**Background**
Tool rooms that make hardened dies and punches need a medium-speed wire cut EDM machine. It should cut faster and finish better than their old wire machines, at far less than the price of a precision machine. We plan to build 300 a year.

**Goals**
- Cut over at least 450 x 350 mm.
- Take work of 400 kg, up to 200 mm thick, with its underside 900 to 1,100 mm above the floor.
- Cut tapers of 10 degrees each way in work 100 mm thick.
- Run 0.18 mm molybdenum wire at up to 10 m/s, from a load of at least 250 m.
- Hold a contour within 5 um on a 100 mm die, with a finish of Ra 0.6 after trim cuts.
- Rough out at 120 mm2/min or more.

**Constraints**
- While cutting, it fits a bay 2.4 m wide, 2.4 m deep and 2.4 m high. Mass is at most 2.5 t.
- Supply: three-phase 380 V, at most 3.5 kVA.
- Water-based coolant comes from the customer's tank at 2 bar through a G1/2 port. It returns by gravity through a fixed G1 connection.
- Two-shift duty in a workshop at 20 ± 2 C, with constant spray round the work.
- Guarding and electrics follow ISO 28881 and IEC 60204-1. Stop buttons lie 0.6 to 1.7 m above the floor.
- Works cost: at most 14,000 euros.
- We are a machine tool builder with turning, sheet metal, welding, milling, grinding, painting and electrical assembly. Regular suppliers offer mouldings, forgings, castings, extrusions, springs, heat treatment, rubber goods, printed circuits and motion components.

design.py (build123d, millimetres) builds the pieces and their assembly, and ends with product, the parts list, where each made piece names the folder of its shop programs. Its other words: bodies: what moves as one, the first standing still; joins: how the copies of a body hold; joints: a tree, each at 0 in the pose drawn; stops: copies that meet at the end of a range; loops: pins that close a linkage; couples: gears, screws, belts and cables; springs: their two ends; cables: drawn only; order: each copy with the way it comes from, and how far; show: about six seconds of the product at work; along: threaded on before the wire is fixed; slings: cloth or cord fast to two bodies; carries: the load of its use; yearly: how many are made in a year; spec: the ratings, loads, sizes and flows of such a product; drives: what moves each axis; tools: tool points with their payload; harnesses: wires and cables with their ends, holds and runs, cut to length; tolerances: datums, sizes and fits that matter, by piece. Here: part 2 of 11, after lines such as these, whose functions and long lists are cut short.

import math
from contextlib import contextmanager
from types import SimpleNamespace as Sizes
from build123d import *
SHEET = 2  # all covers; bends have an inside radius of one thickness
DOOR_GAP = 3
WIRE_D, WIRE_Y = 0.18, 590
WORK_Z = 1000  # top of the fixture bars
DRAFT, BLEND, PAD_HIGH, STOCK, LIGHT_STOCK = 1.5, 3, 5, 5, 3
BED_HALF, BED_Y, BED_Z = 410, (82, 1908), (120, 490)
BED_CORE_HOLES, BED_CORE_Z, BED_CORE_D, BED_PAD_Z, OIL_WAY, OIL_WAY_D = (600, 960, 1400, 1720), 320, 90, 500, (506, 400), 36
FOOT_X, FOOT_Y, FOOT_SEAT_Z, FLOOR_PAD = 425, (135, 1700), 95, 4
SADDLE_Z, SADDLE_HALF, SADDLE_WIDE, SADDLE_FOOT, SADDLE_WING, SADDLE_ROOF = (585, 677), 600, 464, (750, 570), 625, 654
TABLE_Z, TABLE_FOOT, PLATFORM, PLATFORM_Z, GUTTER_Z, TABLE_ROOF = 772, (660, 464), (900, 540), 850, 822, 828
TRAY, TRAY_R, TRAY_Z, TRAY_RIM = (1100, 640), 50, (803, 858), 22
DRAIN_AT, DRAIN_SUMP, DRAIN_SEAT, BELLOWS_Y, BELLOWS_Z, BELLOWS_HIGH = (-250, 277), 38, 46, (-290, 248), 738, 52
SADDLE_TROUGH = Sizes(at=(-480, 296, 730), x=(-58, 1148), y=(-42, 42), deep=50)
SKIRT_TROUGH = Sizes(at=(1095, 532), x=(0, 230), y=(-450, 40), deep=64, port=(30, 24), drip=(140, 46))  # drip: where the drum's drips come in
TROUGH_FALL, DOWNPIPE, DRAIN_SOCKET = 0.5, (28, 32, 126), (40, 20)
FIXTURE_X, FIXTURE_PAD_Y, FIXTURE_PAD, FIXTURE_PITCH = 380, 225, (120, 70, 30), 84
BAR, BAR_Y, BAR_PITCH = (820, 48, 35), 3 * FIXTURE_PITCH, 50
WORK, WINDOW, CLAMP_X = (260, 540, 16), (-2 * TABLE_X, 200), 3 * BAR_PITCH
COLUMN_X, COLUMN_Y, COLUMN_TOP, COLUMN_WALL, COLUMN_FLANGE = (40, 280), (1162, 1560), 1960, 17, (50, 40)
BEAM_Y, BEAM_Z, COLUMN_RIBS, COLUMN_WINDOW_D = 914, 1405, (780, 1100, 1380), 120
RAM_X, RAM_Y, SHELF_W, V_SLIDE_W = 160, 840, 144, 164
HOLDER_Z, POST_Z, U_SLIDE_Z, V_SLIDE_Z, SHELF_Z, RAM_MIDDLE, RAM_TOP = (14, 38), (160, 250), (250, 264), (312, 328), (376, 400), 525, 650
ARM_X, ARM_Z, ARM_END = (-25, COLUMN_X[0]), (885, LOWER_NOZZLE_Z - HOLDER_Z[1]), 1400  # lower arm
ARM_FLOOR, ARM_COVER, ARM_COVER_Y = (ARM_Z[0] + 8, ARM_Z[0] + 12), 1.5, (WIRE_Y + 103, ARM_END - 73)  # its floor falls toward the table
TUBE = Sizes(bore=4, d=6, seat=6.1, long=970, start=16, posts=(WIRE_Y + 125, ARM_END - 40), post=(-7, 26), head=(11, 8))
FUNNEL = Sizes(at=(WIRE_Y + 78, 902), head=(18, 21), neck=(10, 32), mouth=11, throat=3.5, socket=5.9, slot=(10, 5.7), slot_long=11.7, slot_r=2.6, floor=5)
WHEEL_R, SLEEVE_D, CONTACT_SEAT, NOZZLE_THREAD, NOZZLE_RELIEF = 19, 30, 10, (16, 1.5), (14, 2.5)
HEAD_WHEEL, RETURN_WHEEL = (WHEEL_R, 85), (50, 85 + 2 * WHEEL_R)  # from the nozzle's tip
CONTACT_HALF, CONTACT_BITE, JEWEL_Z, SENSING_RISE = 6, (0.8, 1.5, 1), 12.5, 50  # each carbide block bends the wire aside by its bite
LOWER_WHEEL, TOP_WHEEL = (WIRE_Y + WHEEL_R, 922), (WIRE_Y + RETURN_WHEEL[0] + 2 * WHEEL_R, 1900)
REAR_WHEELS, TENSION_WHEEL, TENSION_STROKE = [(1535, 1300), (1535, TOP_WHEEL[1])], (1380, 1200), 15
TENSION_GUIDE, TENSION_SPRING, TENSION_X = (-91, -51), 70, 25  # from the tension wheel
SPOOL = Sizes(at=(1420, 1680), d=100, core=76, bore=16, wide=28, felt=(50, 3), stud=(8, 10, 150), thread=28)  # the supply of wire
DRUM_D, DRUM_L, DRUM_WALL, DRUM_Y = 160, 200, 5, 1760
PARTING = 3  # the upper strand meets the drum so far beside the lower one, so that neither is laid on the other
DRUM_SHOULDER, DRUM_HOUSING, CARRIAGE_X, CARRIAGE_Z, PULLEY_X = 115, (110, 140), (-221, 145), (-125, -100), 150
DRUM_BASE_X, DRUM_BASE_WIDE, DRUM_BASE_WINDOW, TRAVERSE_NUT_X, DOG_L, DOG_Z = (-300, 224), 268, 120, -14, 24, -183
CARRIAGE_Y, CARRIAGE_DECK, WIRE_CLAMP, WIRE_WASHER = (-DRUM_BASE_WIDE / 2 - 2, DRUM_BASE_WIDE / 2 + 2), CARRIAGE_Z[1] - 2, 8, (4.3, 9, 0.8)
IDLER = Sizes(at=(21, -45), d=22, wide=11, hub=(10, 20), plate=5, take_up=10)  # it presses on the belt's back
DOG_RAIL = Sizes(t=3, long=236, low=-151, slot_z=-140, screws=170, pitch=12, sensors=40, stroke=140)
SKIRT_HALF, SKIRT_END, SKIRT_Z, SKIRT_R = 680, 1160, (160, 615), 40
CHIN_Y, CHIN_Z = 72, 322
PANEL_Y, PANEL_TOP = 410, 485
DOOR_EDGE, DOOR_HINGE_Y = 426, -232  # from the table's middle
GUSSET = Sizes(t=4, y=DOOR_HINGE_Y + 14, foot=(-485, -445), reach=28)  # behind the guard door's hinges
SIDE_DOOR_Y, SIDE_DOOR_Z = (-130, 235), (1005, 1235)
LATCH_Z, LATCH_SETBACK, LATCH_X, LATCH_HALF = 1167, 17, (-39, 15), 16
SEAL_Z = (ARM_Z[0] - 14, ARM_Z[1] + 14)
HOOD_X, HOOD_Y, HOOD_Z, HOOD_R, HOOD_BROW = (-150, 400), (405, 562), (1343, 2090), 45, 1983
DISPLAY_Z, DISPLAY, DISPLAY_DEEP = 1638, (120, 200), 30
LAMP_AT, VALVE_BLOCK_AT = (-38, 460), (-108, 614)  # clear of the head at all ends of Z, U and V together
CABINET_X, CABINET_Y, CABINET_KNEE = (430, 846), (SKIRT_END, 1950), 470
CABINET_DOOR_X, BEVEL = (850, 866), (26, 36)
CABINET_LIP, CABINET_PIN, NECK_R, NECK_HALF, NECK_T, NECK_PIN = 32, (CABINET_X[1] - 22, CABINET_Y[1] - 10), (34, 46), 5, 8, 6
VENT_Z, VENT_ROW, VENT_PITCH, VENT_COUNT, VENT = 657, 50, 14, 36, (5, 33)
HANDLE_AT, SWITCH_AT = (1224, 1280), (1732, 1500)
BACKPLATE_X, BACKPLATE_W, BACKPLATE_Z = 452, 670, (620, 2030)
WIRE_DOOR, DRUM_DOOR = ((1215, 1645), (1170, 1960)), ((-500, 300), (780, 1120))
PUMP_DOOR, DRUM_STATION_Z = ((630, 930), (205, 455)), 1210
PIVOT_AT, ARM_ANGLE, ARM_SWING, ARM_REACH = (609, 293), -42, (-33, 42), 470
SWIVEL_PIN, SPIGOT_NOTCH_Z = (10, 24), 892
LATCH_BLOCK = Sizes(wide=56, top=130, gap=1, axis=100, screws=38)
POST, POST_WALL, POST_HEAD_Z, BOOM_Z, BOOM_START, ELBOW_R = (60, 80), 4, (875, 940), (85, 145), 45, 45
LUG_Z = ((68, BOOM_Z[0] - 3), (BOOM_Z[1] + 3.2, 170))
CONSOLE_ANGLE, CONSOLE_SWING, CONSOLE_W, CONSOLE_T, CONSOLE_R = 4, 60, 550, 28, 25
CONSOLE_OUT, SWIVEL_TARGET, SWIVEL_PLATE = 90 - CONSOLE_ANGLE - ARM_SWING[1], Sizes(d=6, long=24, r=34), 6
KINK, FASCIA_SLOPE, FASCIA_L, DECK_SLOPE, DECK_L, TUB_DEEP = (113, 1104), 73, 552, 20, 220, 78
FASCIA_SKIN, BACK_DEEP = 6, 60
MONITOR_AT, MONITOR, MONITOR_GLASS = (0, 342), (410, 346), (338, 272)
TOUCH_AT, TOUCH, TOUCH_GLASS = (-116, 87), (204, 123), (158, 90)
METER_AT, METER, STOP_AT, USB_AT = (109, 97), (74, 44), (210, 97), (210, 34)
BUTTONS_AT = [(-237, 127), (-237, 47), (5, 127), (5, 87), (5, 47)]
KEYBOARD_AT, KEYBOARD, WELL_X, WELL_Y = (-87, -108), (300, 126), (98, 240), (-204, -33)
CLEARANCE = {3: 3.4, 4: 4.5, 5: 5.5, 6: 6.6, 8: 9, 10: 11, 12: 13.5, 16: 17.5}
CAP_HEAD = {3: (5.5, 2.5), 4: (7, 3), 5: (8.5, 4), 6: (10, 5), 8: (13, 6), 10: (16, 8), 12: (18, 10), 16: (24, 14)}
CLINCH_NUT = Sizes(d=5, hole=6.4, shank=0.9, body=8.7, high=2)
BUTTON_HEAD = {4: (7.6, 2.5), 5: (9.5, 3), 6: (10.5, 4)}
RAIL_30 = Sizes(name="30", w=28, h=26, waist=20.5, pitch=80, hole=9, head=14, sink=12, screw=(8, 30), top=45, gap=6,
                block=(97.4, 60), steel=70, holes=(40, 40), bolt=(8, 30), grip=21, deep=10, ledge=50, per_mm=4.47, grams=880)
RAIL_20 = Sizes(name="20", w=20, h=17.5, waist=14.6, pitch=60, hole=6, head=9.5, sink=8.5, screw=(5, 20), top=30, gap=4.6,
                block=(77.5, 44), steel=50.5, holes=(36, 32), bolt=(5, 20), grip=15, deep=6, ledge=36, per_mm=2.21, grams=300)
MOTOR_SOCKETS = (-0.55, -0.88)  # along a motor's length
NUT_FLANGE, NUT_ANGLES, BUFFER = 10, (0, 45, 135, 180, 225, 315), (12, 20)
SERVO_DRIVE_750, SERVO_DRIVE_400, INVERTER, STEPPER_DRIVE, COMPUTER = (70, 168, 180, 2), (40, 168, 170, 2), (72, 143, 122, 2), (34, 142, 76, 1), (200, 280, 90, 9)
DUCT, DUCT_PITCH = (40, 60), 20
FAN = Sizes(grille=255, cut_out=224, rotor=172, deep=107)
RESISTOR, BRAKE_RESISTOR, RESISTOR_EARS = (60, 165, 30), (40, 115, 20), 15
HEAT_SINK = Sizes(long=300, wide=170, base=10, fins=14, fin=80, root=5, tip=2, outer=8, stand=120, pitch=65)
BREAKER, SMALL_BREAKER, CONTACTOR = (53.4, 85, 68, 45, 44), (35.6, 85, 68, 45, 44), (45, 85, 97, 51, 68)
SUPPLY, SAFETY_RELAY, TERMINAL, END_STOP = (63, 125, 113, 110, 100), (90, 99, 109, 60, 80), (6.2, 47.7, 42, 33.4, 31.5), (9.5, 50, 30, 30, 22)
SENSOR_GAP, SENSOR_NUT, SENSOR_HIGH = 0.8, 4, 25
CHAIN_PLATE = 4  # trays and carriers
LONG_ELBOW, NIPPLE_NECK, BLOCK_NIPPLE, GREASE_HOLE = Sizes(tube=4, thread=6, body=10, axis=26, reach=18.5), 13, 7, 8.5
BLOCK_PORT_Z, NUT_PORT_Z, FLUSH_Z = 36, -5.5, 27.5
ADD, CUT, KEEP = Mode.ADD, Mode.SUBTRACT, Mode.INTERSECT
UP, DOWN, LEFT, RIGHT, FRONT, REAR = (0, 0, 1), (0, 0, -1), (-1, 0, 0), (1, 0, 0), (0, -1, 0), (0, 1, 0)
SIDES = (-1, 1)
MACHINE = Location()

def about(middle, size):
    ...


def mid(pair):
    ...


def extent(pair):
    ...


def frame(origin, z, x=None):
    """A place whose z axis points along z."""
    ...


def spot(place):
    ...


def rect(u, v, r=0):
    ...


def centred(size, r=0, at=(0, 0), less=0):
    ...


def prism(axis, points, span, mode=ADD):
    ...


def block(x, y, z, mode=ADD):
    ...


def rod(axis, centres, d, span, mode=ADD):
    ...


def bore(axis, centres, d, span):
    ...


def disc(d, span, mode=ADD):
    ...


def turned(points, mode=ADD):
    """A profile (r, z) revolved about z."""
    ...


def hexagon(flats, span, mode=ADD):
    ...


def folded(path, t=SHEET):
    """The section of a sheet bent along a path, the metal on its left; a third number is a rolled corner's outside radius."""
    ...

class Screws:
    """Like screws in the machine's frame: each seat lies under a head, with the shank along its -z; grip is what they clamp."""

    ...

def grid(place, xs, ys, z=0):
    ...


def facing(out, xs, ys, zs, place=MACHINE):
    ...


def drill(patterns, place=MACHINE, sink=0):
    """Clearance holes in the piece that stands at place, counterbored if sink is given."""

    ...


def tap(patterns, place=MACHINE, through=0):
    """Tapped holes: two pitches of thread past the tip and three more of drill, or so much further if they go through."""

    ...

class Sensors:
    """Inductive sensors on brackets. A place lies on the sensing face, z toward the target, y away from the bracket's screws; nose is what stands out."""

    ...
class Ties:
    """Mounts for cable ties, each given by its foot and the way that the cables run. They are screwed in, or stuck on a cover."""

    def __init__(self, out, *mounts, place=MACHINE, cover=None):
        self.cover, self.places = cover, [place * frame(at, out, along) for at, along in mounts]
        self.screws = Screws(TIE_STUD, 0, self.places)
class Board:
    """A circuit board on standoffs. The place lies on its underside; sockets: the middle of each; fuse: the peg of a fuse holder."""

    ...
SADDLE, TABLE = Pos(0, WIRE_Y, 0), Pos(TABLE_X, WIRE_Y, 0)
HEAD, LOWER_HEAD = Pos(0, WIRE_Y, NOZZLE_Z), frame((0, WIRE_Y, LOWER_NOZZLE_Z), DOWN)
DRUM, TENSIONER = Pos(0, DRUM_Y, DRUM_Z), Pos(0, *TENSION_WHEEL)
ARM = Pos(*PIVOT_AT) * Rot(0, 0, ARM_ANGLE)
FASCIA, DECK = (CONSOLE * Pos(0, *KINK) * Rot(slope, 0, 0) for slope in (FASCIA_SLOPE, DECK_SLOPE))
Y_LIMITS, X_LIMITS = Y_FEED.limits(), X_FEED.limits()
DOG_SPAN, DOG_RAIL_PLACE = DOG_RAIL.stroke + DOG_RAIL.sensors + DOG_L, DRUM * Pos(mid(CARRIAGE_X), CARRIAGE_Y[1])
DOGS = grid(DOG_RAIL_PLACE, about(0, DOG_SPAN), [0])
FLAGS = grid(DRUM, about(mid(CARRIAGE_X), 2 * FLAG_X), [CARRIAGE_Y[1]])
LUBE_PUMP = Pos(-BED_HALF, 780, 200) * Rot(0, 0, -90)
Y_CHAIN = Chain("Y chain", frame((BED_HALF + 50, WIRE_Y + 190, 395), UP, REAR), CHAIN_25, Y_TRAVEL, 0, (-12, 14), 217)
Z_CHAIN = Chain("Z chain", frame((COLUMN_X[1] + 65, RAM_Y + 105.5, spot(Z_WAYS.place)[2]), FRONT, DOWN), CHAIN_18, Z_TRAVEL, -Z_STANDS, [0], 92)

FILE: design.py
SHROUD_TIES = (Ties(DOWN, *[((x, 1240, HOOD_Z[1] - SHEET), LEFT) for x in (230, -30)], cover="Column shroud-1"),
               Ties(RIGHT, *[((HOOD_X[0] + SHEET, WIRE_DOOR[0][0] - 14.5, z), DOWN) for z in (1920, 1690)], cover="Column shroud-1"))
REAR_WALL_TIE = Ties(FRONT, ((-320, CABINET_Y[1] - SHEET, 720), LEFT), cover="Rear wall-1")
DRUM_STATION_TIES = (Ties(LEFT, ((CABINET_X[0], 1730, DRUM_STATION_Z - 55), REAR), cover="Cabinet shell-1"),
                     Ties(FRONT, *[((x, CABINET_Y[1] - SHEET, DRUM_STATION_Z - 55), LEFT) for x in (330, 190)], cover="Rear wall-1"))
CONSOLE_WALL_TIES = Ties(REAR, *[((620, CABINET_Y[0] + SHEET, z), DOWN) for z in (1540, 1220, 900, 580)], cover="Cabinet front-1")
STOP_LEAD_TIE = Ties(RIGHT, ((CABINET_X[0] + SHEET, 1450, 580), FRONT), cover="Cabinet shell-1")
UNDER_TRAY_TIES = Ties(DOWN, *[((x, -85, -CHAIN_PLATE), LEFT) for x in (220, -45)], place=Y_CHAIN.place, cover="Y chain tray-1")
OUTRIGGER_TIE = Ties(FRONT, ((575, PANEL_Y, 245), RIGHT), cover="Outrigger-1")
BOOM_TIE = Ties(UP, ((BOOM_START + 65, 0, BOOM_Z[0] + POST_WALL), RIGHT), place=ARM, cover="Arm outer strip-1")
FASCIA_TIE = Ties(DOWN, ((55, 45, -FASCIA_SKIN), REAR), place=FASCIA, cover="Fascia-1")
TUB_TIE = Ties(UP, ((-100, -60, SHEET - TUB_DEEP), LEFT), place=DECK, cover="Console tub-1")
CONSOLE_GROMMET = frame((600, CABINET_Y[0], 370), REAR)
BOND_STUDS = [frame((CABINET_X[0] + 50, CABINET_Y[0], 330), FRONT), frame((CABINET_X[0], 1430, 690), LEFT)]
TABLE_GROMMETS = [frame((x, CABINET_Y[0], z), REAR) for x, z in ((480, 520), (570, 430))]
HEAD_GROMMET, DRUM_GROMMET = (frame((CABINET_X[0], *at), RIGHT) for at in ((1612, 1378), (1545, 1122)))
BULKHEAD_GROMMET, OIL_GROMMET = (frame((x, SKIRT_END, z), REAR) for x, z in ((COLUMN_X[1] + 30, 1830), (-490, 420)))

FEET = grid(MACHINE, about(0, 2 * FOOT_X), FOOT_Y)
FIXTURE_PADS = [TABLE * Rot(0, 0, a) * Pos(s * FIXTURE_X, -FIXTURE_PAD_Y, PLATFORM_Z) for a in (0, 180) for s in SIDES]
FIXTURE_RAILS = grid(TABLE, about(0, 2 * FIXTURE_X), [0], PLATFORM_Z + FIXTURE_PAD[2])
BARS = grid(TABLE, [0], about(0, 2 * BAR_Y), WORK_Z)
CLAMPS = [TABLE * Rot(0, 0, a) * Pos(CLAMP_X, s * BAR_Y, WORK_Z) for a in (0, 180) for s in SIDES]
DRAIN = TABLE * frame((*DRAIN_AT, TRAY_Z[0] + 1), DOWN)
SADDLE_TROUGH_PLACE, SKIRT_TROUGH_PLACE = SADDLE * Pos(*SADDLE_TROUGH.at) * Rot(0, -TROUGH_FALL, 0), Pos(SHEET - SKIRT_HALF, *SKIRT_TROUGH.at) * Rot(-TROUGH_FALL, 0, 0)
COOLANT_OUTLET = SKIRT_TROUGH_PLACE * frame((0, 0, SKIRT_TROUGH.port[1]), LEFT)
DRIP_OUTLET = SKIRT_TROUGH_PLACE * frame((SKIRT_TROUGH.drip[0], SKIRT_TROUGH.y[1], SKIRT_TROUGH.drip[1]), FRONT)  # inside the trough's back
CLEATS = [SADDLE * Rot(0, 0, a) * Pos(SADDLE_HALF - 25, s * 110, SADDLE_Z[1]) for a in (0, 180) for s in SIDES]
SEAL_GUIDES = [TABLE * Pos(0, TRAY[1] / 2, z) * Rot(0, a, 0) for z, a in zip(SEAL_Z, (0, 180))]
OUTRIGGERS = [Pos(0, PANEL_Y, 320) * Rot(0, a, 0) for a in (0, 180)]
SIDE_PANELS = [Pos(0, (PANEL_Y + 3 + SKIRT_END) / 2) * Rot(0, 0, a) for a in (0, 180)]
WHEEL_BRACKETS = [Pos(0, *at) for at in REAR_WHEELS]
CONTACT_SETBACK = [CONTACT_HALF - bite for bite in CONTACT_BITE]
CONTACTS = [HEAD * frame((0, CONTACT_SETBACK[0], 54), RIGHT),  # the last of the three senses a broken wire
            frame((0, WIRE_Y + 55, LOWER_WHEEL[1] - WHEEL_R + CONTACT_SETBACK[1]), RIGHT),
            WHEEL_BRACKETS[0] * frame((-PARTING, WHEEL_R - CONTACT_SETBACK[2], SENSING_RISE), RIGHT)]
FUNNEL_PLACE, TUBE_POSTS = frame((0, *FUNNEL.at), REAR, LEFT), facing(RIGHT, [0], TUBE.posts, [FUNNEL.at[1]])
FUNNEL_SLOT = (FUNNEL.slot[0], sum(FUNNEL.slot))
DRUM_AXIS = DRUM * frame((0, 0, 0), RIGHT)
DRUM_HOUSINGS = [DRUM * Rot(0, 0, a) for a in (0, 180)]
DRUM_MOTOR = DRUM_AXIS * Pos(0, 0, CARRIAGE_X[0])
DRUM_COUPLING, JAW_SET_SCREWS = DRUM_MOTOR * Pos(0, 0, 5), (12, 54)
# Guide wheels: z along the spindle, x toward the set screw
WHEELS = {"lower": frame((0, *LOWER_WHEEL), RIGHT, DOWN), "head": HEAD * frame((0, *HEAD_WHEEL), RIGHT, FRONT),
          "return": HEAD * frame((0, *RETURN_WHEEL), RIGHT, REAR), "top": frame((0, *TOP_WHEEL), RIGHT, FRONT),
          "entry": frame((-PARTING, *REAR_WHEELS[0]), RIGHT, REAR), "rear": frame((-PARTING, *REAR_WHEELS[1]), RIGHT, REAR),
          "tension": TENSIONER * frame((-PARTING, 0, 0), RIGHT, UP)}
TENSION_STOP = (TENSION_WHEEL[0] + 22 + TENSION_STROKE + 4, TENSION_WHEEL[1])
SPOOL_SEAT, SPOOL_Z = frame((COLUMN_X[0], *SPOOL.at), LEFT), about(COLUMN_X[0], SPOOL.wide)
CHIN = Plane((0, 0, CHIN_Z), RIGHT, (0, SKIRT_Z[0] - CHIN_Z, -CHIN_Y))
BROW = Plane((0, HOOD_Y[0], HOOD_BROW), RIGHT, (0, HOOD_BROW - HOOD_Z[1], extent(HOOD_Y) - DOOR_GAP))
HOOD_DISPLAY = frame((mid(HOOD_X), HOOD_Y[0], DISPLAY_Z), FRONT)
LAMP, VALVE_BLOCK, HOOD_CATCH = Pos(*LAMP_AT, HOOD_Z[0]), Pos(*VALVE_BLOCK_AT, HOOD_Z[0]), Pos(HOOD_X[1] - 14, HOOD_Y[1] - DOOR_GAP, HOOD_Z[0] + SHEET)
VALVE_PORTS = [(-16, -24, 6), (0, -24, 10), (16, -24, 6)]  # to the lower nozzle, supply, to the upper nozzle: place and tube
# Doors: on the outer face, z outward, y up
CABINET_DOOR_SIZE = (extent(CABINET_Y) - 2 * SHEET, HOOD_Z[1] - CABINET_KNEE - 4 * SHEET)
CABINET_DOOR = frame((CABINET_DOOR_X[1], mid(CABINET_Y), HOOD_Z[1] - SHEET - CABINET_DOOR_SIZE[1] / 2), RIGHT)
CABINET_HANDLE, MAIN_SWITCH = (frame((CABINET_DOOR_X[1], *at), RIGHT) for at in (HANDLE_AT, SWITCH_AT))
FILTER_PLACE = frame((CABINET_DOOR_X[1] - SHEET, mid(CABINET_Y), VENT_Z), LEFT, FRONT)
CABINET_HINGES = [Pos(*CABINET_PIN, z) for z in (680, 1230, 1880)]
WIRE_DOOR_PLACE = frame((HOOD_X[0], mid(WIRE_DOOR[0]), mid(WIRE_DOOR[1])), LEFT, FRONT)
DRUM_DOOR_PLACE = frame((mid(DRUM_DOOR[0]), CABINET_Y[1], mid(DRUM_DOOR[1])), REAR, LEFT)
PUMP_DOOR_PLACE = frame((-SKIRT_HALF, mid(PUMP_DOOR[0]), mid(PUMP_DOOR[1])), LEFT, FRONT)
DRUM_STOP, *WIND_BUTTONS = (frame((x, CABINET_Y[1], DRUM_STATION_Z), REAR, LEFT) for x in (210, 120, 70))
# Door sensors. A place lies on the inner edge of the opening, z toward the door, y away from the wall; the sensor stands so far in from it
DOOR_SENSOR = Sizes(d=12, gap=6, nose=9, web=38, foot=20, magnet=4)
DOOR_EDGES = {"Guard front-1": (TABLE * frame((DOOR_EDGE, SHEET - TRAY[1] / 2, 1030), FRONT, UP), 24),
              "Guard rear-1": (TABLE * frame((SHEET - TRAY[0] / 2, SIDE_DOOR_Y[0], SIDE_DOOR_Z[0] + 65), LEFT, UP), 24),
              "Beam cover side-1": (frame((HOOD_X[1] - SHEET, HOOD_Y[1], 1900), RIGHT, UP), 32),
              "Column shroud-1": (WIRE_DOOR_PLACE * frame((extent(WIRE_DOOR[0]) / 2, -75, -SHEET), UP, REAR), 32),
              "Rear wall-1": (DRUM_DOOR_PLACE * frame((extent(DRUM_DOOR[0]) / 2, -75, -SHEET), UP, REAR), 32)}
LATCHES = [TABLE * frame((DOOR_EDGE + LATCH_SETBACK, -TRAY[1] / 2, LATCH_Z), FRONT), TABLE * frame((-TRAY[0] / 2, SIDE_DOOR_Y[0] - LATCH_SETBACK, mid(SIDE_DOOR_Z)), LEFT, FRONT)]
BACKPLATE = frame((BACKPLATE_X + 3, mid(CABINET_Y), 0), RIGHT)
DRIVE_UNITS = [("Servo drive 750 W", SERVO_DRIVE_750, BACKPLATE * Pos(-250, 1250)), ("Servo drive 750 W", SERVO_DRIVE_750, BACKPLATE * Pos(-160, 1250)),
               ("Servo drive 400 W", SERVO_DRIVE_400, BACKPLATE * Pos(-85, 1250)), ("Drum inverter", INVERTER, BACKPLATE * Pos(0, 1250)),
               *[("Stepper drive", STEPPER_DRIVE, BACKPLATE * Pos(x, 1250)) for x in (100, 170)], ("Control computer", COMPUTER, BACKPLATE * Pos(-185, 1640))]
ROW = (-290, 250)  # rails and ducts, across the backplate
DUCT_HEIGHTS, RISER_AT, RISER_SPAN = (790, 1060, 1440), ROW[1] + DUCT[0] / 2 + 2, (760, 1740)
TOP_HAT_RAILS, DUCTS = (grid(BACKPLATE, [mid(ROW)], heights) for heights in ((700, 920), DUCT_HEIGHTS))
RISER = BACKPLATE * Pos(RISER_AT, mid(RISER_SPAN)) * Rot(0, 0, 90)
RAIL_ROWS = [[*[(f"X{k}", "Terminal", TERMINAL) for k in (1, 2, 3)], *[(f"PE{k}", "Earth terminal", TERMINAL) for k in range(1, 5)], *[(f"X{k}", "Terminal", TERMINAL) for k in range(4, 12)],
              *[(f"PE{k}", "Earth terminal", TERMINAL) for k in range(5, 13)]],
             [*[(f"Q{k}", "Breaker", BREAKER) for k in (1, 2, 3)], ("Q4", "Control breaker", SMALL_BREAKER), *[(f"K{k}", "Contactor", CONTACTOR) for k in (1, 2)],
              ("K3", "Safety relay", SAFETY_RELAY), ("G1", "Control supply", SUPPLY)]]
POWER_BOARD = Board("Power board", (180, 120), BACKPLATE * Pos(120, 1710),
                    {"100 V": (80, -16), "work": (-80, -12), "lower contact": (-80, 6), "upper contact": (-80, 24), "gates": (-55, -50), "ammeter": (62, 42),
                     **{f"resistor {k + 1}": (-62 + 24 * k, 48) for k in range(4)}}, fuse=(46, -40))
OSCILLATOR_BOARD = Board("Oscillator board", (120, 80), BACKPLATE * Pos(-15, 1545), {"24 V": (-35, -32), "link": (25, -32), "gates": (32, 32)})
RELAY_BOARD = Board("Relay board", (180, 100), BACKPLATE * Pos(150, 1555),
                    {"24 V": (-60, -40), "commands": (-20, -40), "lamp": (-80, 18), "console": (-80, -10),
                     **{name: (66, 22 * k - 33) for k, name in enumerate(("220 V", "fan", "oil pump", "fluid pump"))}})
GATE_NETS = ["GATE1", "GATE2", "GATE3", "GATE4", "GND", "WORK_SENSE", "WIRE_SENSE", "BREAK_SENSE", "TOUCH"]
PULSE_RMS = 15.5  # amperes, with all four stages at the largest mean current
CABINET_FAN = frame((mid(CABINET_X), CABINET_Y[1], 1900), REAR, LEFT)
SINK_FOOT = BACKPLATE * Pos(extent(CABINET_Y) / 2 - FAN.deep - 10 - HEAT_SINK.long / 2, spot(CABINET_FAN)[2])
SINK_FACE = SINK_FOOT * Pos(0, 0, HEAT_SINK.stand + HEAT_SINK.fin + HEAT_SINK.base)
RESISTORS, THERMAL_SWITCH = grid(SINK_FACE, [k * HEAT_SINK.pitch - 112 for k in range(4)], [0]), SINK_FACE * Pos(130, -65)
BOARDS, BRIDGE = (POWER_BOARD, OSCILLATOR_BOARD, RELAY_BOARD), BACKPLATE * Pos(220, 1250)
BRAKE_PLACE = BACKPLATE * Pos(140, 1122) * Rot(0, 0, 90)
MAINS_GLAND, PUMP_SOCKET = (frame((x, CABINET_Y[1], 560), REAR) for x in (485, 560))
EARTH_STUDS = [frame((CABINET_X[0] + SHEET, 1680, 560), RIGHT), frame((CABINET_DOOR_X[1] - SHEET, 1740, 1660), LEFT)]
RISER_TIE = Ties(UP, ((RISER_AT, RISER_SPAN[0] - 70, 0), FRONT), place=BACKPLATE)
HINGE_TIE = Ties(FRONT, ((620, CABINET_Y[1] - SHEET, 1330), RIGHT), cover="Cabinet back-1")
DOOR_TIE = Ties(LEFT, ((CABINET_DOOR_X[1] - SHEET, 1830, 1580), UP), cover="Cabinet door-1")
TRANSFORMER = Pos(555, mid(CABINET_Y), SKIRT_Z[0] + SHEET)
ARM_STOPS = [ARM * Rot(0, 0, end + s * math.degrees(math.asin((POST[1] / 2 + 5) / 58))) * Pos(58, 0, 70) for s, end in zip(SIDES, ARM_SWING)]
PENDANT_HOOK = ARM * Pos(ARM_REACH, -POST[1] / 2, 565)
SWIVEL_STOP = ARM * frame((ARM_REACH, POST[1] / 2, SPIGOT_NOTCH_Z - SWIVEL_PIN[0] / 2 - 1), FRONT)
PIVOT_WIDE, PIVOT_NOSE = 136, 50
ARM_SENSOR = Sensors("Arm sensor tab", [Pos(*PIVOT_AT) * frame((54, POST[1] / 2 + SENSOR_GAP, mid(BOOM_Z)), FRONT, DOWN)], (PIVOT_WIDE - POST[1]) / 2 - SENSOR_GAP, 32)
LATCH_BLOCK_Y = (POST[1] / 2 + LATCH_BLOCK.gap, PIVOT_WIDE / 2)
PARK_LATCH = Pos(*PIVOT_AT) * frame((0, LATCH_BLOCK_Y[1], LATCH_BLOCK.axis), REAR)
SWIVEL_SENSOR_DEEP = TUB_DEEP + SWIVEL_PLATE + SENSOR_HIGH
SWIVEL_SENSOR_Y = -(KINK[0] + SWIVEL_SENSOR_DEEP * math.sin(math.radians(DECK_SLOPE))) / math.cos(math.radians(DECK_SLOPE))
SWIVEL_SENSOR = Sensors("Sensor bracket", [DECK * frame((-SWIVEL_TARGET.r - SWIVEL_TARGET.d / 2 - SENSOR_GAP, SWIVEL_SENSOR_Y, -SWIVEL_SENSOR_DEEP), RIGHT, FRONT)], 18)
SWIVEL_TARGET_PLACE = ARM * Pos(ARM_REACH, 0, POST_HEAD_Z[1] - SWIVEL_TARGET.long / 2) * Rot(0, 0, CONSOLE_OUT) * Pos(-SWIVEL_TARGET.r, 0)
TUB_GROMMET = Pos(-200, -120, -TUB_DEEP)
PENDANT_SOCKET, MODE_SWITCH = (DECK * frame((2 - CONSOLE_W / 2, y, -50), LEFT) for y in (-65, -145))  # in the tub's left side
MONITOR_PLACE, TOUCH_PLACE, METER_PLACE, USB_PLACE = (FASCIA * Pos(*at) for at in (MONITOR_AT, TOUCH_AT, METER_AT, USB_AT))
KEYBOARD_PLACE = DECK * Pos(*KEYBOARD_AT, -9)
CONSOLE_STOP, *KEYS, RESET_BUTTON = (FASCIA * Pos(*at) for at in (STOP_AT, *BUTTONS_AT))
WELL_FLOOR = DECK * Pos(mid(WELL_X), WELL_Y[0] + 2, -3) * Rot(-DECK_SLOPE, 0, 0)

# ================================================================ screws
COLUMN_SCREWS = Screws((16, 70), COLUMN_FLANGE[1], grid(MACHINE, about(RAM_X, 294), (1210, 1365, 1520), BED_PAD_Z + COLUMN_FLANGE[1]))
LOWER_ARM_SCREWS = Screws((12, 45), 27, facing(LEFT, [COLUMN_X[0] - 27], (1205, ARM_END - 25), about(mid(ARM_Z), 150)))
ARM_COVER_SCREWS = [Screws((4, 10), ARM_COVER, [frame((ARM_X[0], y, z), LEFT) for y, z in seats], "Button")  # before and behind the seal's travel
                    for rows in [(ARM_Z[0] + 4, ARM_Z[1] - 5.5)]
                    for seats in ([(ARM_COVER_Y[0] + 5, z) for z in rows], [*[(SKIRT_END - 22, z) for z in rows], (ARM_COVER_Y[1] - 25, rows[0])])]
SPOOL_STUD = Screws(SPOOL.stud[:2], 0, [SPOOL_SEAT])
BULKHEAD_SCREWS = Screws((6, 12), SHEET, facing(FRONT, about(RAM_X, 160), [SKIRT_END], (660, 1340)), "Button")
CLEAT_SCREWS = Screws((8, 16), 4, [cleat * Pos(0, 0, 4) for cleat in CLEATS])
GUARD_SCREWS = [Screws((6, 14), 3, grid(TABLE, xs, ys, TRAY_Z[1] + 3))
                for xs, ys in (*[(range(-375, 376, 250), [y]) for y in about(0, TRAY[1] - 26)], (about(0, TRAY[0] - 26), (-120, 120)))]
GUSSET_SCREW = Screws((6, 16), GUSSET.t, [TABLE * Pos(mid(GUSSET.foot), GUSSET.y + GUSSET.reach / 2, PLATFORM_Z + GUSSET.t)])
SEAL_SCREWS = Screws((4, 10), SHEET, [s for guide in SEAL_GUIDES for s in facing(FRONT, range(-330, 331, 220), [-SHEET], [-5], guide)], "Button")
FIXTURE_PAD_SCREWS = Screws((8, 35), 21, [s for pad in FIXTURE_PADS for s in grid(pad, (-45, 45), [0], 21)])
FIXTURE_RAIL_SCREWS = Screws((10, 60), 40, [s for rail in FIXTURE_RAILS for s in grid(rail, [0], about(0, 5 * FIXTURE_PITCH), 40)])
BAR_SCREWS = Screws((10, 40), 24, [s for bar in BARS for s in grid(bar, about(0, 2 * FIXTURE_X), [0], 24 - BAR[2])])
CLAMP_SCREWS = Screws((8, 45), WORK[2] + 12, [clamp * Pos(0, 0, WORK[2] + 12) for clamp in CLAMPS])
POST_SCREWS = Screws((6, 25), 7, grid(HEAD, (23, 41), [15], U_SLIDE_Z[0] + 7))
HEAD_PLATE_SCREWS = Screws((5, 20), 12, facing(RIGHT, [52], (4, 26), [146], HEAD))
HOLDER_SCREWS = [Screws((4, 30), 20, facing(DOWN, (19, 33), [0], [HOLDER_Z[1] - 20], head)) for head in (HEAD, LOWER_HEAD)]
SHIELD_SCREWS = Screws((4, 10), SHEET, facing(REAR, (40, 80), [80 + SHEET], [mid(U_SLIDE_Z)], HEAD), "Button")
CONTACT_SCREWS = [Screws((4, 16), 6, facing(DOWN, [0], [0], [-3], contact)) for contact in CONTACTS]
TOP_BRACKET_SCREWS = Screws((8, 35), 19, facing(LEFT, [COLUMN_X[0] - 19], (BEAM_Y + 45, BEAM_Y + 115), [TOP_WHEEL[1]]))
WHEEL_BRACKET_SCREWS = Screws((8, 35), 19, [s for b in WHEEL_BRACKETS for s in facing(LEFT, [COLUMN_X[0] - 19], (-65, -35), [0], b)])
TENSIONER_SCREWS = Screws((6, 35), 21, facing(LEFT, [COLUMN_X[0] - 21], [mid(TENSION_GUIDE)], (-17, 17), TENSIONER))
DRUM_BASE_SCREWS = Screws((12, 45), 25, grid(MACHINE, (DRUM_BASE_X[0] - 22, DRUM_BASE_X[1] + 22), about(DRUM_Y, 180), BED_PAD_Z + 25))
DRUM_HOUSING_SCREWS = Screws((8, 35), 20, [s for h in DRUM_HOUSINGS for s in grid(h, [mid(DRUM_HOUSING)], (-55, 55), CARRIAGE_Z[1] + 20)])
DRUM_BRACKET_SCREWS = Screws((8, 30), 15, grid(DRUM, (CARRIAGE_X[0] + 27, CARRIAGE_X[0] + 55), (-45, 45), CARRIAGE_Z[1] + 15))
DRUM_MOTOR_SCREWS = Screws((6, 20), 12, [DRUM_MOTOR * Rot(0, 0, a) * Pos(85 / 2, 0, 12) for a in range(45, 360, 90)])
FLAG_SCREWS = Screws((4, 10), SHEET, [s for flag in FLAGS for s in facing(REAR, (-8, 8), [SHEET], [mid(CARRIAGE_Z)], flag)])
DOG_RAIL_SCREWS = Screws((4, 10), DOG_RAIL.t, facing(REAR, about(0, DOG_RAIL.screws), [DOG_RAIL.t], [mid(CARRIAGE_Z)], DOG_RAIL_PLACE))
DOG_SCREWS = Screws((4, 10), DOG_RAIL.t, [s for dog in DOGS for s in facing(REAR, about(0, DOG_RAIL.pitch), [DOG_RAIL.t], [DOG_RAIL.slot_z], dog)], "Button")
IDLER_ARM_SCREWS = Screws((5, 16), IDLER.plate, facing(RIGHT, [CARRIAGE_X[1] + IDLER.plate], (95, 119), [CARRIAGE_Z[1] - 11], DRUM))
IDLER_SCREW = Screws((5, 25), IDLER.hub[1], [DRUM_AXIS * Pos(*IDLER.at, CARRIAGE_X[1] + IDLER.plate + IDLER.hub[1])], "Button")
BELT_GUARD_SCREWS = Screws((4, 40), 32, facing(RIGHT, [CARRIAGE_X[1] + 32], (-68, 68), [CARRIAGE_Z[1] - 10], DRUM))
COUPLING_GUARD_SCREWS = Screws((4, 10), SHEET, [DRUM * frame((-mid(DRUM_HOUSING), s * 40, -45), (0, s, 0)) for s in SIDES])
LUBE_PUMP_SCREWS = Screws((6, 16), 6, facing(FRONT, about(0, 197), [-6], [142], LUBE_PUMP))
Y_TRAY_SCREWS = Screws((6, 14), CHAIN_PLATE, facing(FRONT, (40, 235), [50 - CHAIN_PLATE], [-26], Y_CHAIN.place))
Z_TRAY_SCREWS = Screws((6, 14), CHAIN_PLATE, facing(REAR, (-10, 130), [CHAIN_PLATE - 65], [-26], Z_CHAIN.place))
Y_CARRIER_SCREWS = Screws((6, 14), CHAIN_PLATE, facing(DOWN, (310, 350), [0], [SADDLE_Z[0] - CHAIN_PLATE], SADDLE))
Z_CARRIER_SCREWS = Screws((6, 14), CHAIN_PLATE, grid(Z_CHAIN.carrier, [0], (-115, -85), CHAIN_PLATE))
BED_EARTH, COLUMN_EARTH = (Screws((6, 12), 0, [frame(at, RIGHT)], "Button") for at in ((BED_HALF, 1080, 430), (COLUMN_X[1], 1490, 760)))
TABLE_EARTH = Screws((6, 12), 0, [TABLE * frame((395, 50, TABLE_ROOF - PAD_HIGH), DOWN)], "Button")
CONSOLE_EARTH = Screws((4, 10), 0, [FASCIA * frame((CONSOLE_W / 2 - 22, 140, -CONSOLE_T), DOWN)])
TOP_HAT_SCREWS = Screws((4, 6), 1, [s for rail in TOP_HAT_RAILS for s in grid(rail, (-250, 0, 250), [0], 1)], "Button")
DUCT_SCREWS = Screws((4, 6), 1.5, [s for duct in DUCTS for s in grid(duct, (-230, 230), [0], 1.5)] + grid(RISER, (-420, 0, 420), [0], 1.5), "Button")
BRIDGE_SCREW = Screws((4, 14), 10, [BRIDGE * Pos(0, 0, 10)])
RESISTOR_SCREWS, BRAKE_SCREWS = (Screws((4, long), 2, [s for place in places for s in grid(place, [0], about(0, size[1] - RESISTOR_EARS), 2)], "Button")
                                 for long, size, places in ((10, RESISTOR, RESISTORS), (6, BRAKE_RESISTOR, [BRAKE_PLACE])))
SINK_SCREWS = Screws((4, 10), SHEET, facing(DOWN, about(0, HEAT_SINK.long - 40), about(0, HEAT_SINK.wide - HEAT_SINK.outer), [HEAT_SINK.stand - SHEET], SINK_FOOT), "Button")
SINK_BRACKET_W = HEAT_SINK.wide + 16

SINK_BRACKET_SCREWS = Screws((5, 10), SHEET, grid(SINK_FOOT, about(0, HEAT_SINK.long - 40), about(0, SINK_BRACKET_W + 26), SHEET), "Button")
FAN_SCREWS = Screws((4, 10), SHEET, facing(DOWN, about(0, FAN.cut_out + 16), about(0, FAN.cut_out + 16), [-SHEET], CABINET_FAN))
WIRE_SCREWS = Screws((4, 12), WIRE_WASHER[2], grid(DRUM, about(0, DRUM_L - 2 * WIRE_CLAMP), [0], DRUM_D / 2 + WIRE_WASHER[2]), "Button")
DRIP_TRAY_SCREWS = Screws((5, 10), SHEET, grid(DRUM, (-40, 40), [-110], CARRIAGE_DECK + SHEET), "Button")
CABINET_SCREWS = Screws((10, 20), SHEET, facing(RIGHT, [CABINET_X[0] + SHEET], (1260, 1850), (250, 430)))
CABINET_SEAM = range(600, 2001, 460)
CABINET_FRONT_SCREWS = Screws((5, 10), SHEET, facing(RIGHT, [CABINET_X[0] + SHEET], [CABINET_Y[0] + 16], CABINET_SEAM), "Button")
CABINET_REAR_SCREWS = Screws((5, 10), SHEET, facing(RIGHT, [CABINET_X[0] + SHEET], [CABINET_Y[1] - 16], CABINET_SEAM), "Button")
BACKPLATE_POSTS = facing(RIGHT, [CABINET_X[0] + SHEET], about(mid(CABINET_Y), BACKPLATE_W - 50), (BACKPLATE_Z[0] + 25, mid(BACKPLATE_Z), BACKPLATE_Z[1] - 25))
BACKPLATE_SCREWS = Screws((8, 16), 3, [post * Pos(0, 0, 23) for post in BACKPLATE_POSTS])
DRIVE_SCREWS = Screws((4, 10), 4, [s for _, size, at in DRIVE_UNITS for s in grid(at, [0], about(0, size[1] - 12), 4)])
TRANSFORMER_SCREWS = Screws((8, 16), 4 + SHEET, grid(TRANSFORMER, (-75, 75), (-100, 100), 4))
REAR_HOUSING_SCREWS = Screws((5, 10), SHEET, facing(LEFT, [-SKIRT_HALF], [SKIRT_END + 16], (320, 680, 1020)) + facing(LEFT, [HOOD_X[0]], [SKIRT_END + 16], (1250, 1680, 1950))
                             + facing(UP, (-60, 320), [SKIRT_END + 16], [HOOD_Z[1]]), "Button")
BEAM_COVER_SCREWS = Screws((5, 10), SHEET, facing(REAR, (HOOD_X[0] + 17, HOOD_X[1] - 17), [SKIRT_END + SHEET], (1400, 2030)), "Button")
OUTRIGGER_SCREWS = Screws((8, 16), 3, [s for o in OUTRIGGERS for s in facing(RIGHT, [BED_HALF + 3], [50], (-90, 90), o)])
SKIRT_FRONT_SCREWS = Screws((5, 10), SHEET, [s for o in OUTRIGGERS for s in facing(FRONT, [SKIRT_HALF - 17], [-SHEET], (-120, 120), o)], "Button")
SKIRT_REAR_SCREWS = Screws((5, 10), SHEET, facing(REAR, about(0, 2 * SKIRT_HALF - 34), [SKIRT_END + SHEET], (515, 585)), "Button")
PANEL_FRONT_SCREWS = Screws((5, 10), SHEET + 3, [s for o in OUTRIGGERS for s in facing(FRONT, [SKIRT_HALF - 17], [-SHEET], (-70, 70), o)], "Button")
PANEL_REAR_SCREWS = Screws((5, 10), SHEET, [s for o in OUTRIGGERS for s in facing(REAR, [SKIRT_HALF - 17], [SKIRT_END + SHEET - PANEL_Y], (-70, 70), o)], "Button")
DISPLAY_SCREWS = Screws((3, 6), SHEET, facing(DOWN, about(0, DISPLAY[0] - 12), about(0, DISPLAY[1] - 12), [-SHEET], HOOD_DISPLAY))
LAMP_SCREWS = Screws((4, 10), SHEET, grid(LAMP, [0], (-25, 25), SHEET), "Button")
VALVE_BLOCK_SCREWS = Screws((4, 10), SHEET, grid(VALVE_BLOCK, (-18, 18), [0], SHEET), "Button")
CATCH_SCREWS = Screws((4, 10), SHEET, facing(DOWN, [0], (14, 30), [-SHEET], HOOD_CATCH), "Button")
HANDLE_SCREWS = Screws((3, 6), SHEET, facing(DOWN, [0], (-52, 52), [-SHEET], CABINET_HANDLE))
SWITCH_SCREWS = Screws((3, 6), SHEET, facing(DOWN, (-34, 34), (-34, 34), [-SHEET], MAIN_SWITCH))
PIVOT_BRACKET_SCREWS = Screws((12, 35), 20, facing(RIGHT, [BED_HALF + 20], about(PIVOT_AT[1], 96), (215, 305)))
PIVOT_PIN_SCREWS = Screws((6, 16), 6, grid(Pos(*PIVOT_AT), [-22], [0], 176))
LATCH_BLOCK_SCREWS = Screws((8, 30), 12, facing(DOWN, about(0, LATCH_BLOCK.screws), [LATCH_BLOCK_Y[0] + 11], [LUG_Z[0][1] - 12], Pos(*PIVOT_AT)))
HOOK_SCREWS = Screws((4, 6), SHEET, facing(FRONT, [0], [-SHEET], (90, 165), PENDANT_HOOK), "Button")
SWIVEL_SCREWS = Screws((6, 16), SWIVEL_PLATE + SHEET, facing(DOWN, (-65, 65), (-188, -110), [-TUB_DEEP - SWIVEL_PLATE], DECK))
TUB_SCREWS = Screws((5, 70), TUB_DEEP + SWIVEL_PLATE - CONSOLE_T, facing(DOWN, about(0, CONSOLE_W - 30), (-185, -105, -25), [-TUB_DEEP - SWIVEL_PLATE], DECK))
MITRE_SCREWS = Screws((6, 25), 10, facing(FRONT, about(0, CONSOLE_W - 28), [-17], [-CONSOLE_T / 2], FASCIA))
BACK_SCREWS = Screws((4, 40), BACK_DEEP - CONSOLE_T, facing(DOWN, about(0, CONSOLE_W - 46), (50, 510), [-BACK_DEEP], FASCIA))
MONITOR_SCREWS = Screws((3, 10), FASCIA_SKIN, facing(DOWN, about(0, MONITOR[0] - 12), about(0, MONITOR[1] - 12), [-FASCIA_SKIN], MONITOR_PLACE))
TOUCH_SCREWS = Screws((3, 10), FASCIA_SKIN, facing(DOWN, about(0, TOUCH[0] - 12), about(0, TOUCH[1] - 12), [-FASCIA_SKIN], TOUCH_PLACE))
METER_SCREWS = Screws((3, 10), FASCIA_SKIN, facing(DOWN, about(0, METER[0] - 12), [0], [-FASCIA_SKIN], METER_PLACE))
USB_SCREWS = Screws((3, 6), 3, facing(DOWN, (-14, 14), [0], [-FASCIA_SKIN - 7], USB_PLACE))
KEYBOARD_SCREWS = Screws((3, 10), 6, facing(DOWN, about(0, KEYBOARD[0] - 30), about(0, KEYBOARD[1] - 30), [-6], KEYBOARD_PLACE))


# ================================================================ standard parts
def make_cap_screw(d, long):
    head, key = CAP_HEAD[d]
    with BuildPart() as screw:
        turned([(0, -long), (d * 0.42, -long), (d / 2, d * 0.08 - long), (d / 2, 0), (head / 2, 0), (head / 2, d * 0.9), (head / 2 - d / 10, d), (0, d)])
        hexagon(key, (d * 0.45, d), CUT)
    return screw.part


def make_button_screw(d, long):
    head, key = BUTTON_HEAD[d]
    with BuildPart() as screw:
        turned([(0, -long), (d / 2, -long), (d / 2, 0), (head / 2, 0), (head / 2, d * 0.08), (head * 0.33, d * 0.55, d * 0.4), (0, d * 0.55)])
        hexagon(key, (d * 0.2, d), CUT)
    return screw.part


def make_set_screw(d, long):
    with BuildPart() as screw:
        turned([(0, -long), (d * 0.38, -long), (d / 2, d * 0.12 - long), (d / 2, 0), (0, 0)])
        hexagon(d / 2, (-d * 0.6, 0), CUT)
    return screw.part


def make_nut(d, flats, high):
    with BuildPart() as nut:
        hexagon(flats, (0, high))
        disc(d, (0, high), CUT)
    return nut.part


def make_clinch_nut():
    with BuildPart() as nut:
        disc(CLINCH_NUT.body, (0, CLINCH_NUT.high))
        disc(CLINCH_NUT.hole, (-CLINCH_NUT.shank, 0))
        disc(CLINCH_NUT.d, (-CLINCH_NUT.shank, CLINCH_NUT.high), CUT)
    return nut.part


def make_ring(inside, outside, high):
    with BuildPart() as ring:
        disc(outside, (0, high))
        disc(inside, (0, high), CUT)
    return ring.part


def make_dowel(d, long):
    with BuildPart() as pin:
        disc(d, (0, long))
        chamfer(pin.edges().filter_by(GeomType.CIRCLE), 0.6)
    return pin.part


def make_inner_ring(bearing):
    inside, outside, wide = bearing
    return make_ring(inside, inside + 0.32 * (outside - inside), wide)


def make_outer_ring(bearing):
    inside, outside, wide = bearing
    return make_ring(inside + 0.32 * (outside - inside) + 0.06, outside, wide)


# ================================================================ guides and feeds
def rail_section(rail, play=0):
    w, n, h = rail.w / 2 + play, rail.waist / 2 + play, rail.h
    half = [(w, -play), (w, h * 0.45), (n, h * 0.58), (n, h * 0.68), (w, h * 0.8), (w, h * 0.95 + play), (w - h * 0.05, h + play)]
    return half + [(-u, v) for u, v in half[::-1]]


def make_rail(ways):
    rail = ways.rail
    with BuildPart() as bar:
        prism("X", rail_section(rail), about(0, ways.long))
        with Locations(*[(x, 0, rail.h) for x in ways.holes]):
            CounterBoreHole(rail.hole / 2, rail.head / 2, rail.sink)
    return bar.part


def make_rail_block(rail, angled=False):
    with BuildPart() as carriage:
        block(about(0, rail.steel), about(0, rail.block[1]), (rail.gap, rail.top))
        block(about(0, rail.block[0]), about(0, rail.block[1] - 1), (rail.gap, rail.top - 1))  # end caps with wipers
        prism("X", rail_section(rail, 0.05), about(0, rail.block[0]), CUT)
        bore("Z", [(x, y) for x in about(0, rail.holes[0]) for y in about(0, rail.holes[1])], rail.bolt[0], (rail.top - rail.deep, rail.top))
        if rail is RAIL_30:
            bore("X", [(0, BLOCK_PORT_Z)], 6, (rail.block[0] / 2 - 7, rail.block[0] / 2))  # oil port M6
        if angled:  # its flush grease nipple faces the slide
            rod("X", [(0, rail.top - 6)], 4.5, (0, rail.block[0] / 2 + BLOCK_NIPPLE))
            rod("Z", [(rail.block[0] / 2 + BLOCK_NIPPLE, 0)], 7, (rail.top - 10, rail.top - 1))
        elif rail is RAIL_20:
            rod("X", [(0, rail.top - 6)], 4.5, (0, rail.block[0] / 2 + 6))  # grease nipple
            rod("X", [(0, rail.top - 6)], 6.5, (rail.block[0] / 2 + 6, rail.block[0] / 2 + 10))
    return carriage.part


def make_feed_screw(feed):
    kit, support, long = feed.kit, feed.kit.support, 2 * feed.reach
    tail, groove = support.bearing[0], long + support.bearing[2]
    with BuildPart() as screw:
        disc(kit.d, (0, long))
        disc(support.bore, (-support.journal, 0))
        disc(kit.end[0], (-support.journal - kit.end[1], 0))
        disc(tail, (long, groove))
        disc(support.clip[0], (groove, groove + 4))
        disc(tail, (groove + support.clip[1] + 0.1, groove + 4))
        if not kit.motor:  # flat for the pulley's set screw
            block(about(0, kit.end[0]), (-kit.end[0], -SCREW_FLAT), (-support.journal - kit.end[1], -support.journal - 4), CUT)
    return screw.part


def make_feed_nut(kit):
    with BuildPart() as nut:
        disc(kit.flange[0], (-NUT_FLANGE, 0))
        block(about(0, kit.flange[1]), about(0, kit.flange[0]), (-NUT_FLANGE, 0), KEEP)
        disc(kit.nut[0], (0, kit.nut[1] - NUT_FLANGE))
        disc(kit.d, (-NUT_FLANGE, kit.nut[1]), CUT)
        with Locations(*[Rot(0, 0, a) * Pos(0, kit.circle / 2) for a in NUT_ANGLES]):
            disc(CLEARANCE[kit.nut_screw[0]], (-NUT_FLANGE, 0), CUT)
        bore("X", [(0, NUT_PORT_Z)], 6, (-kit.flange[1] / 2, 7 - kit.flange[1] / 2))  # oil port M6
    return nut.part


def make_nut_housing(feed):
    kit = feed.kit
    with BuildPart() as housing:
        block(about(0, kit.housing[0]), about(0, kit.housing[1]), (-kit.drop - kit.flange[0] / 2 - 1, 0))
        bore("X", [(0, -kit.drop)], kit.nut[0], about(0, kit.housing[0]))
        tap((feed.nut_screws, feed.housing_screws, Screws((4, 8), 0, feed.buffers)), feed.housing)
    return housing.part


def make_buffer():
    with BuildPart() as buffer:
        turned([(0, -8), (2, -8), (2, 0), (BUFFER[0] / 2, 0), (BUFFER[0] / 2, BUFFER[1], 1), (0, BUFFER[1])])
    return buffer.part


def support_block(support, span, rows):
    block(about(0, support.w), (-support.axis, support.ears - support.axis), span)
    block(about(0, support.top), (0, support.h - support.axis), span)
    bore("Y", [(x, z) for x in about(0, support.across) for z in rows], support.hole, (-support.axis, support.h))


def make_fixed_support(support):
    end = -2 - support.long
    with BuildPart() as housing:
        support_block(support, (end, 0), about(end + support.long / 2, support.along))
        block(about(0, support.top - 2), about(0, 2 * (support.h - support.axis) - 2), (end - support.cover, end))
        disc(1.4 * support.bore + 3.06, (end, 0), CUT)
        disc(support.lock_nut[0] + 2, (end - support.cover, end), CUT)
    return housing.part


def make_fixed_bearings(support):
    with BuildPart() as rings:  # the inner rings of the angular contact pair, with their collars
        turned(rect((support.bore / 2, 0.7 * support.bore + 1.5), (support.lock_nut[1] - support.journal, 0)))
    return rings.part


def make_lock_nut(support):
    outside, high = support.lock_nut
    with BuildPart() as nut:
        turned(rect((support.bore / 2, outside / 2), (0, high)))
        with PolarLocations(outside / 2, 4):
            block((-1.5, 1), (-2, 2), (0, high), CUT)
    return nut.part


def make_free_support(support):
    with BuildPart() as housing:
        support_block(support, (0, support.free_long), [support.free_long / 2])
        disc(support.bearing[1] + 0.06, (0, support.free_long), CUT)
    return housing.part


def make_circlip(support):
    groove, thick = support.clip
    with BuildPart() as clip:
        turned(rect((groove / 2, groove / 2 + 2), (0, thick)))
        block((0, groove), (-1, 1), (0, thick), CUT)
    return clip.part


def make_bellows_coupling(kit):
    d, long, hub = kit.motor.coupling
    wave = (long - 2 * hub) / 7
    with BuildPart() as coupling:
        disc(d, (-long, 0))
        for k in range(4):
            turned(rect((0.35 * d, d), (-hub - (2 * k + 1) * wave, -hub - 2 * k * wave)), CUT)
        disc(kit.end[0], (-hub, 0), CUT)
        disc(0.6 * d, (hub - long, -hub), CUT)
        disc(kit.motor.shaft[0], (-long, hub - long), CUT)
        for z in (-0.35 * hub, 0.35 * hub - long):
            block((-0.5, 0.5), (0, d), about(z, 0.7 * hub), CUT)  # clamp slits
    return coupling.part


def make_feed_motor(motor):
    holes = [(x, y) for x in about(0, motor.holes) for y in about(0, motor.holes)]
    with BuildPart() as case:
        block(about(0, motor.square), about(0, motor.square), (-0.8 * motor.long, 0))
        chamfer(case.edges().filter_by(Axis.Z), 0.05 * motor.square)
        prism("Z", centred((motor.square, motor.square), 5, less=2), (-motor.long, 0))  # encoder cover
        disc(motor.spigot[0], (0, motor.spigot[1]))
        for z in MOTOR_SOCKETS[not motor.flange:]:
            block(about(0, 0.3 * motor.square), (0, 0.65 * motor.square), about(z * motor.long, 0.14 * motor.long))  # plug bases
        if motor.flange:
            bore("Z", holes, CLEARANCE[motor.screw[0]], (-motor.flange, 0))
            for x, y in holes:  # room for the screws' heads
                prism("Z", centred((motor.holes + 2 * motor.screw[0] + 2,) * 2, motor.screw[0], (2 * x, 2 * y)), (-motor.long, -motor.flange), CUT)
        else:
            bore("Z", holes, motor.screw[0], (-4.5, 0))
        disc(motor.shaft[0] + 0.1, (-0.76 * motor.long, motor.spigot[1]), CUT)
    return case.part


def make_feed_motor_shaft(motor):
    with BuildPart() as shaft:
        disc(motor.shaft[0], (-0.75 * motor.long, motor.shaft[1]))
        chamfer(shaft.edges().sort_by(Axis.Z)[-1], 0.5)
    return shaft.part


def make_motor_bracket(feed):
    motor, rise = feed.kit.motor, feed.kit.rise
    with BuildPart() as bracket:
        block((-motor.plate, 0), about(0, 2 * motor.half), (0, rise + int(motor.square / 2) + 1))
        for side in SIDES:
            block((-motor.plate - motor.cheek[0], 0), (side * motor.half, side * (motor.half - motor.cheek[1])), (0, feed.bracket_screws.grip))
        bore("X", [(0, rise)], motor.spigot[0], (-motor.spigot[1] - 1, 0))
        bore("X", [(0, rise)], motor.spigot[0] * 0.8 if motor.flange else motor.spigot[0], (-motor.plate, 0))
        drill(feed.bracket_screws, feed.bracket)
        (tap if motor.flange else drill)(feed.motor_screws, feed.bracket)
    return bracket.part


def make_sensor(d=8):
    with BuildPart() as sensor:
        disc(d, (-35, 0))
        disc(6.5, (-50, -35))  # plug
    return sensor.part


def make_sensor_bracket():
    with BuildPart() as bracket:
        prism("X", folded([(10, 0), (-SENSOR_HIGH, 0), (-SENSOR_HIGH, -26)]), (-18, 18))
        disc(8.5, (-SHEET, 0), CUT)  # sensor bracket M8
        drill(Y_LIMITS.screws, Y_LIMITS.brackets[0])
    return bracket.part


def make_sensor_tab(sensors):
    with BuildPart() as tab:
        prism("Z", rect((-12, 12), (-sensors.reach - 6, 7), 3), (-SHEET, 0))
        disc(8.5, (-SHEET, 0), CUT)
        drill(sensors.screws, sensors.brackets[0])
    return tab.part


def make_lube_pump():
    with BuildPart() as pump:
        prism("Z", rect((-85, 85), (-121, -6), 12), (0, 130))  # tank
        block((-90, 90), (-125, 0), (130, 140))
        block(about(0, 215), (-6, 0), (130, 154))
        block((-38, 80), (-117, -8), (140, 250))  # motor and timer
        rod("Z", [(-62, -62)], 34, (140, 162))  # filler
        rod("X", [(-62, 170)], 14, (80, 93))  # outlet for a 4 mm line
        rod("X", [(-95, 200)], 14, (-51, -38))  # metered outlet for the drum's traverse
        drill(LUBE_PUMP_SCREWS, LUBE_PUMP)
    return pump.part


# ================================================================ drag chains, oil and coolant fittings
def make_drag_chain(chain):
    size, run, middle = chain.size, chain.run, chain.high / 2
    starts = (0, middle - size.r), (chain.stands, middle + size.r)
    links = [Pos(start + k * size.pitch, 0, z) for start, z in starts for k in range(int((run - start) / size.pitch))]
    count = int(math.pi * size.r / size.pitch)
    links += [Pos(run, 0, middle) * Rot(0, -180 * (k + 0.5) / count, 0) * Pos(-size.pitch / 2, 0, -size.r) for k in range(count)]
    with BuildPart() as loop:
        for (high, wide), mode in ((size.outside, ADD), (size.inside, CUT)):
            r = size.r + high / 2
            path = [(-size.bracket, middle - r), (run + r, middle - r, r), (run + r, middle + r, r), (chain.stands - size.bracket, middle + r)]
            prism("Y", folded(path, high), about(0, wide), mode)
        with Locations(*links):  # windows between the cross bars
            block(about(size.pitch / 2, size.pitch / 2), about(0, size.inside[1]), about(0, 1.5 * size.outside[0]), CUT)
        for (start, z), inward in zip(starts, (1, -1)):  # open end brackets
            block((start - size.bracket, start), about(0, size.inside[1]), (z, z + inward * size.outside[0]), CUT)
            bore("Z", [(start + x, y) for x, y in chain.holes], size.screw[0] + 0.5, about(z, size.outside[0]))
    return loop.part


def chain_tray(chain, screws, edge, *ties):
    """The fixed run lies on it."""
    wall = spot(chain.place.inverse() * screws.seats[0] * Pos(0, 0, -CHAIN_PLATE))[1]
    path = [(wall, -40), (wall, 0, 9), (edge, 0)]
    with BuildPart() as tray:
        prism("X", folded(path if wall > 0 else path[::-1], CHAIN_PLATE), (chain.entry - 10, chain.run + (chain.travel / 2 - chain.stands) / 2 + 20))
        drill(screws, chain.place)
        tap((chain.screws, chain.ties.screws, *ties), chain.place)
    return tray.part
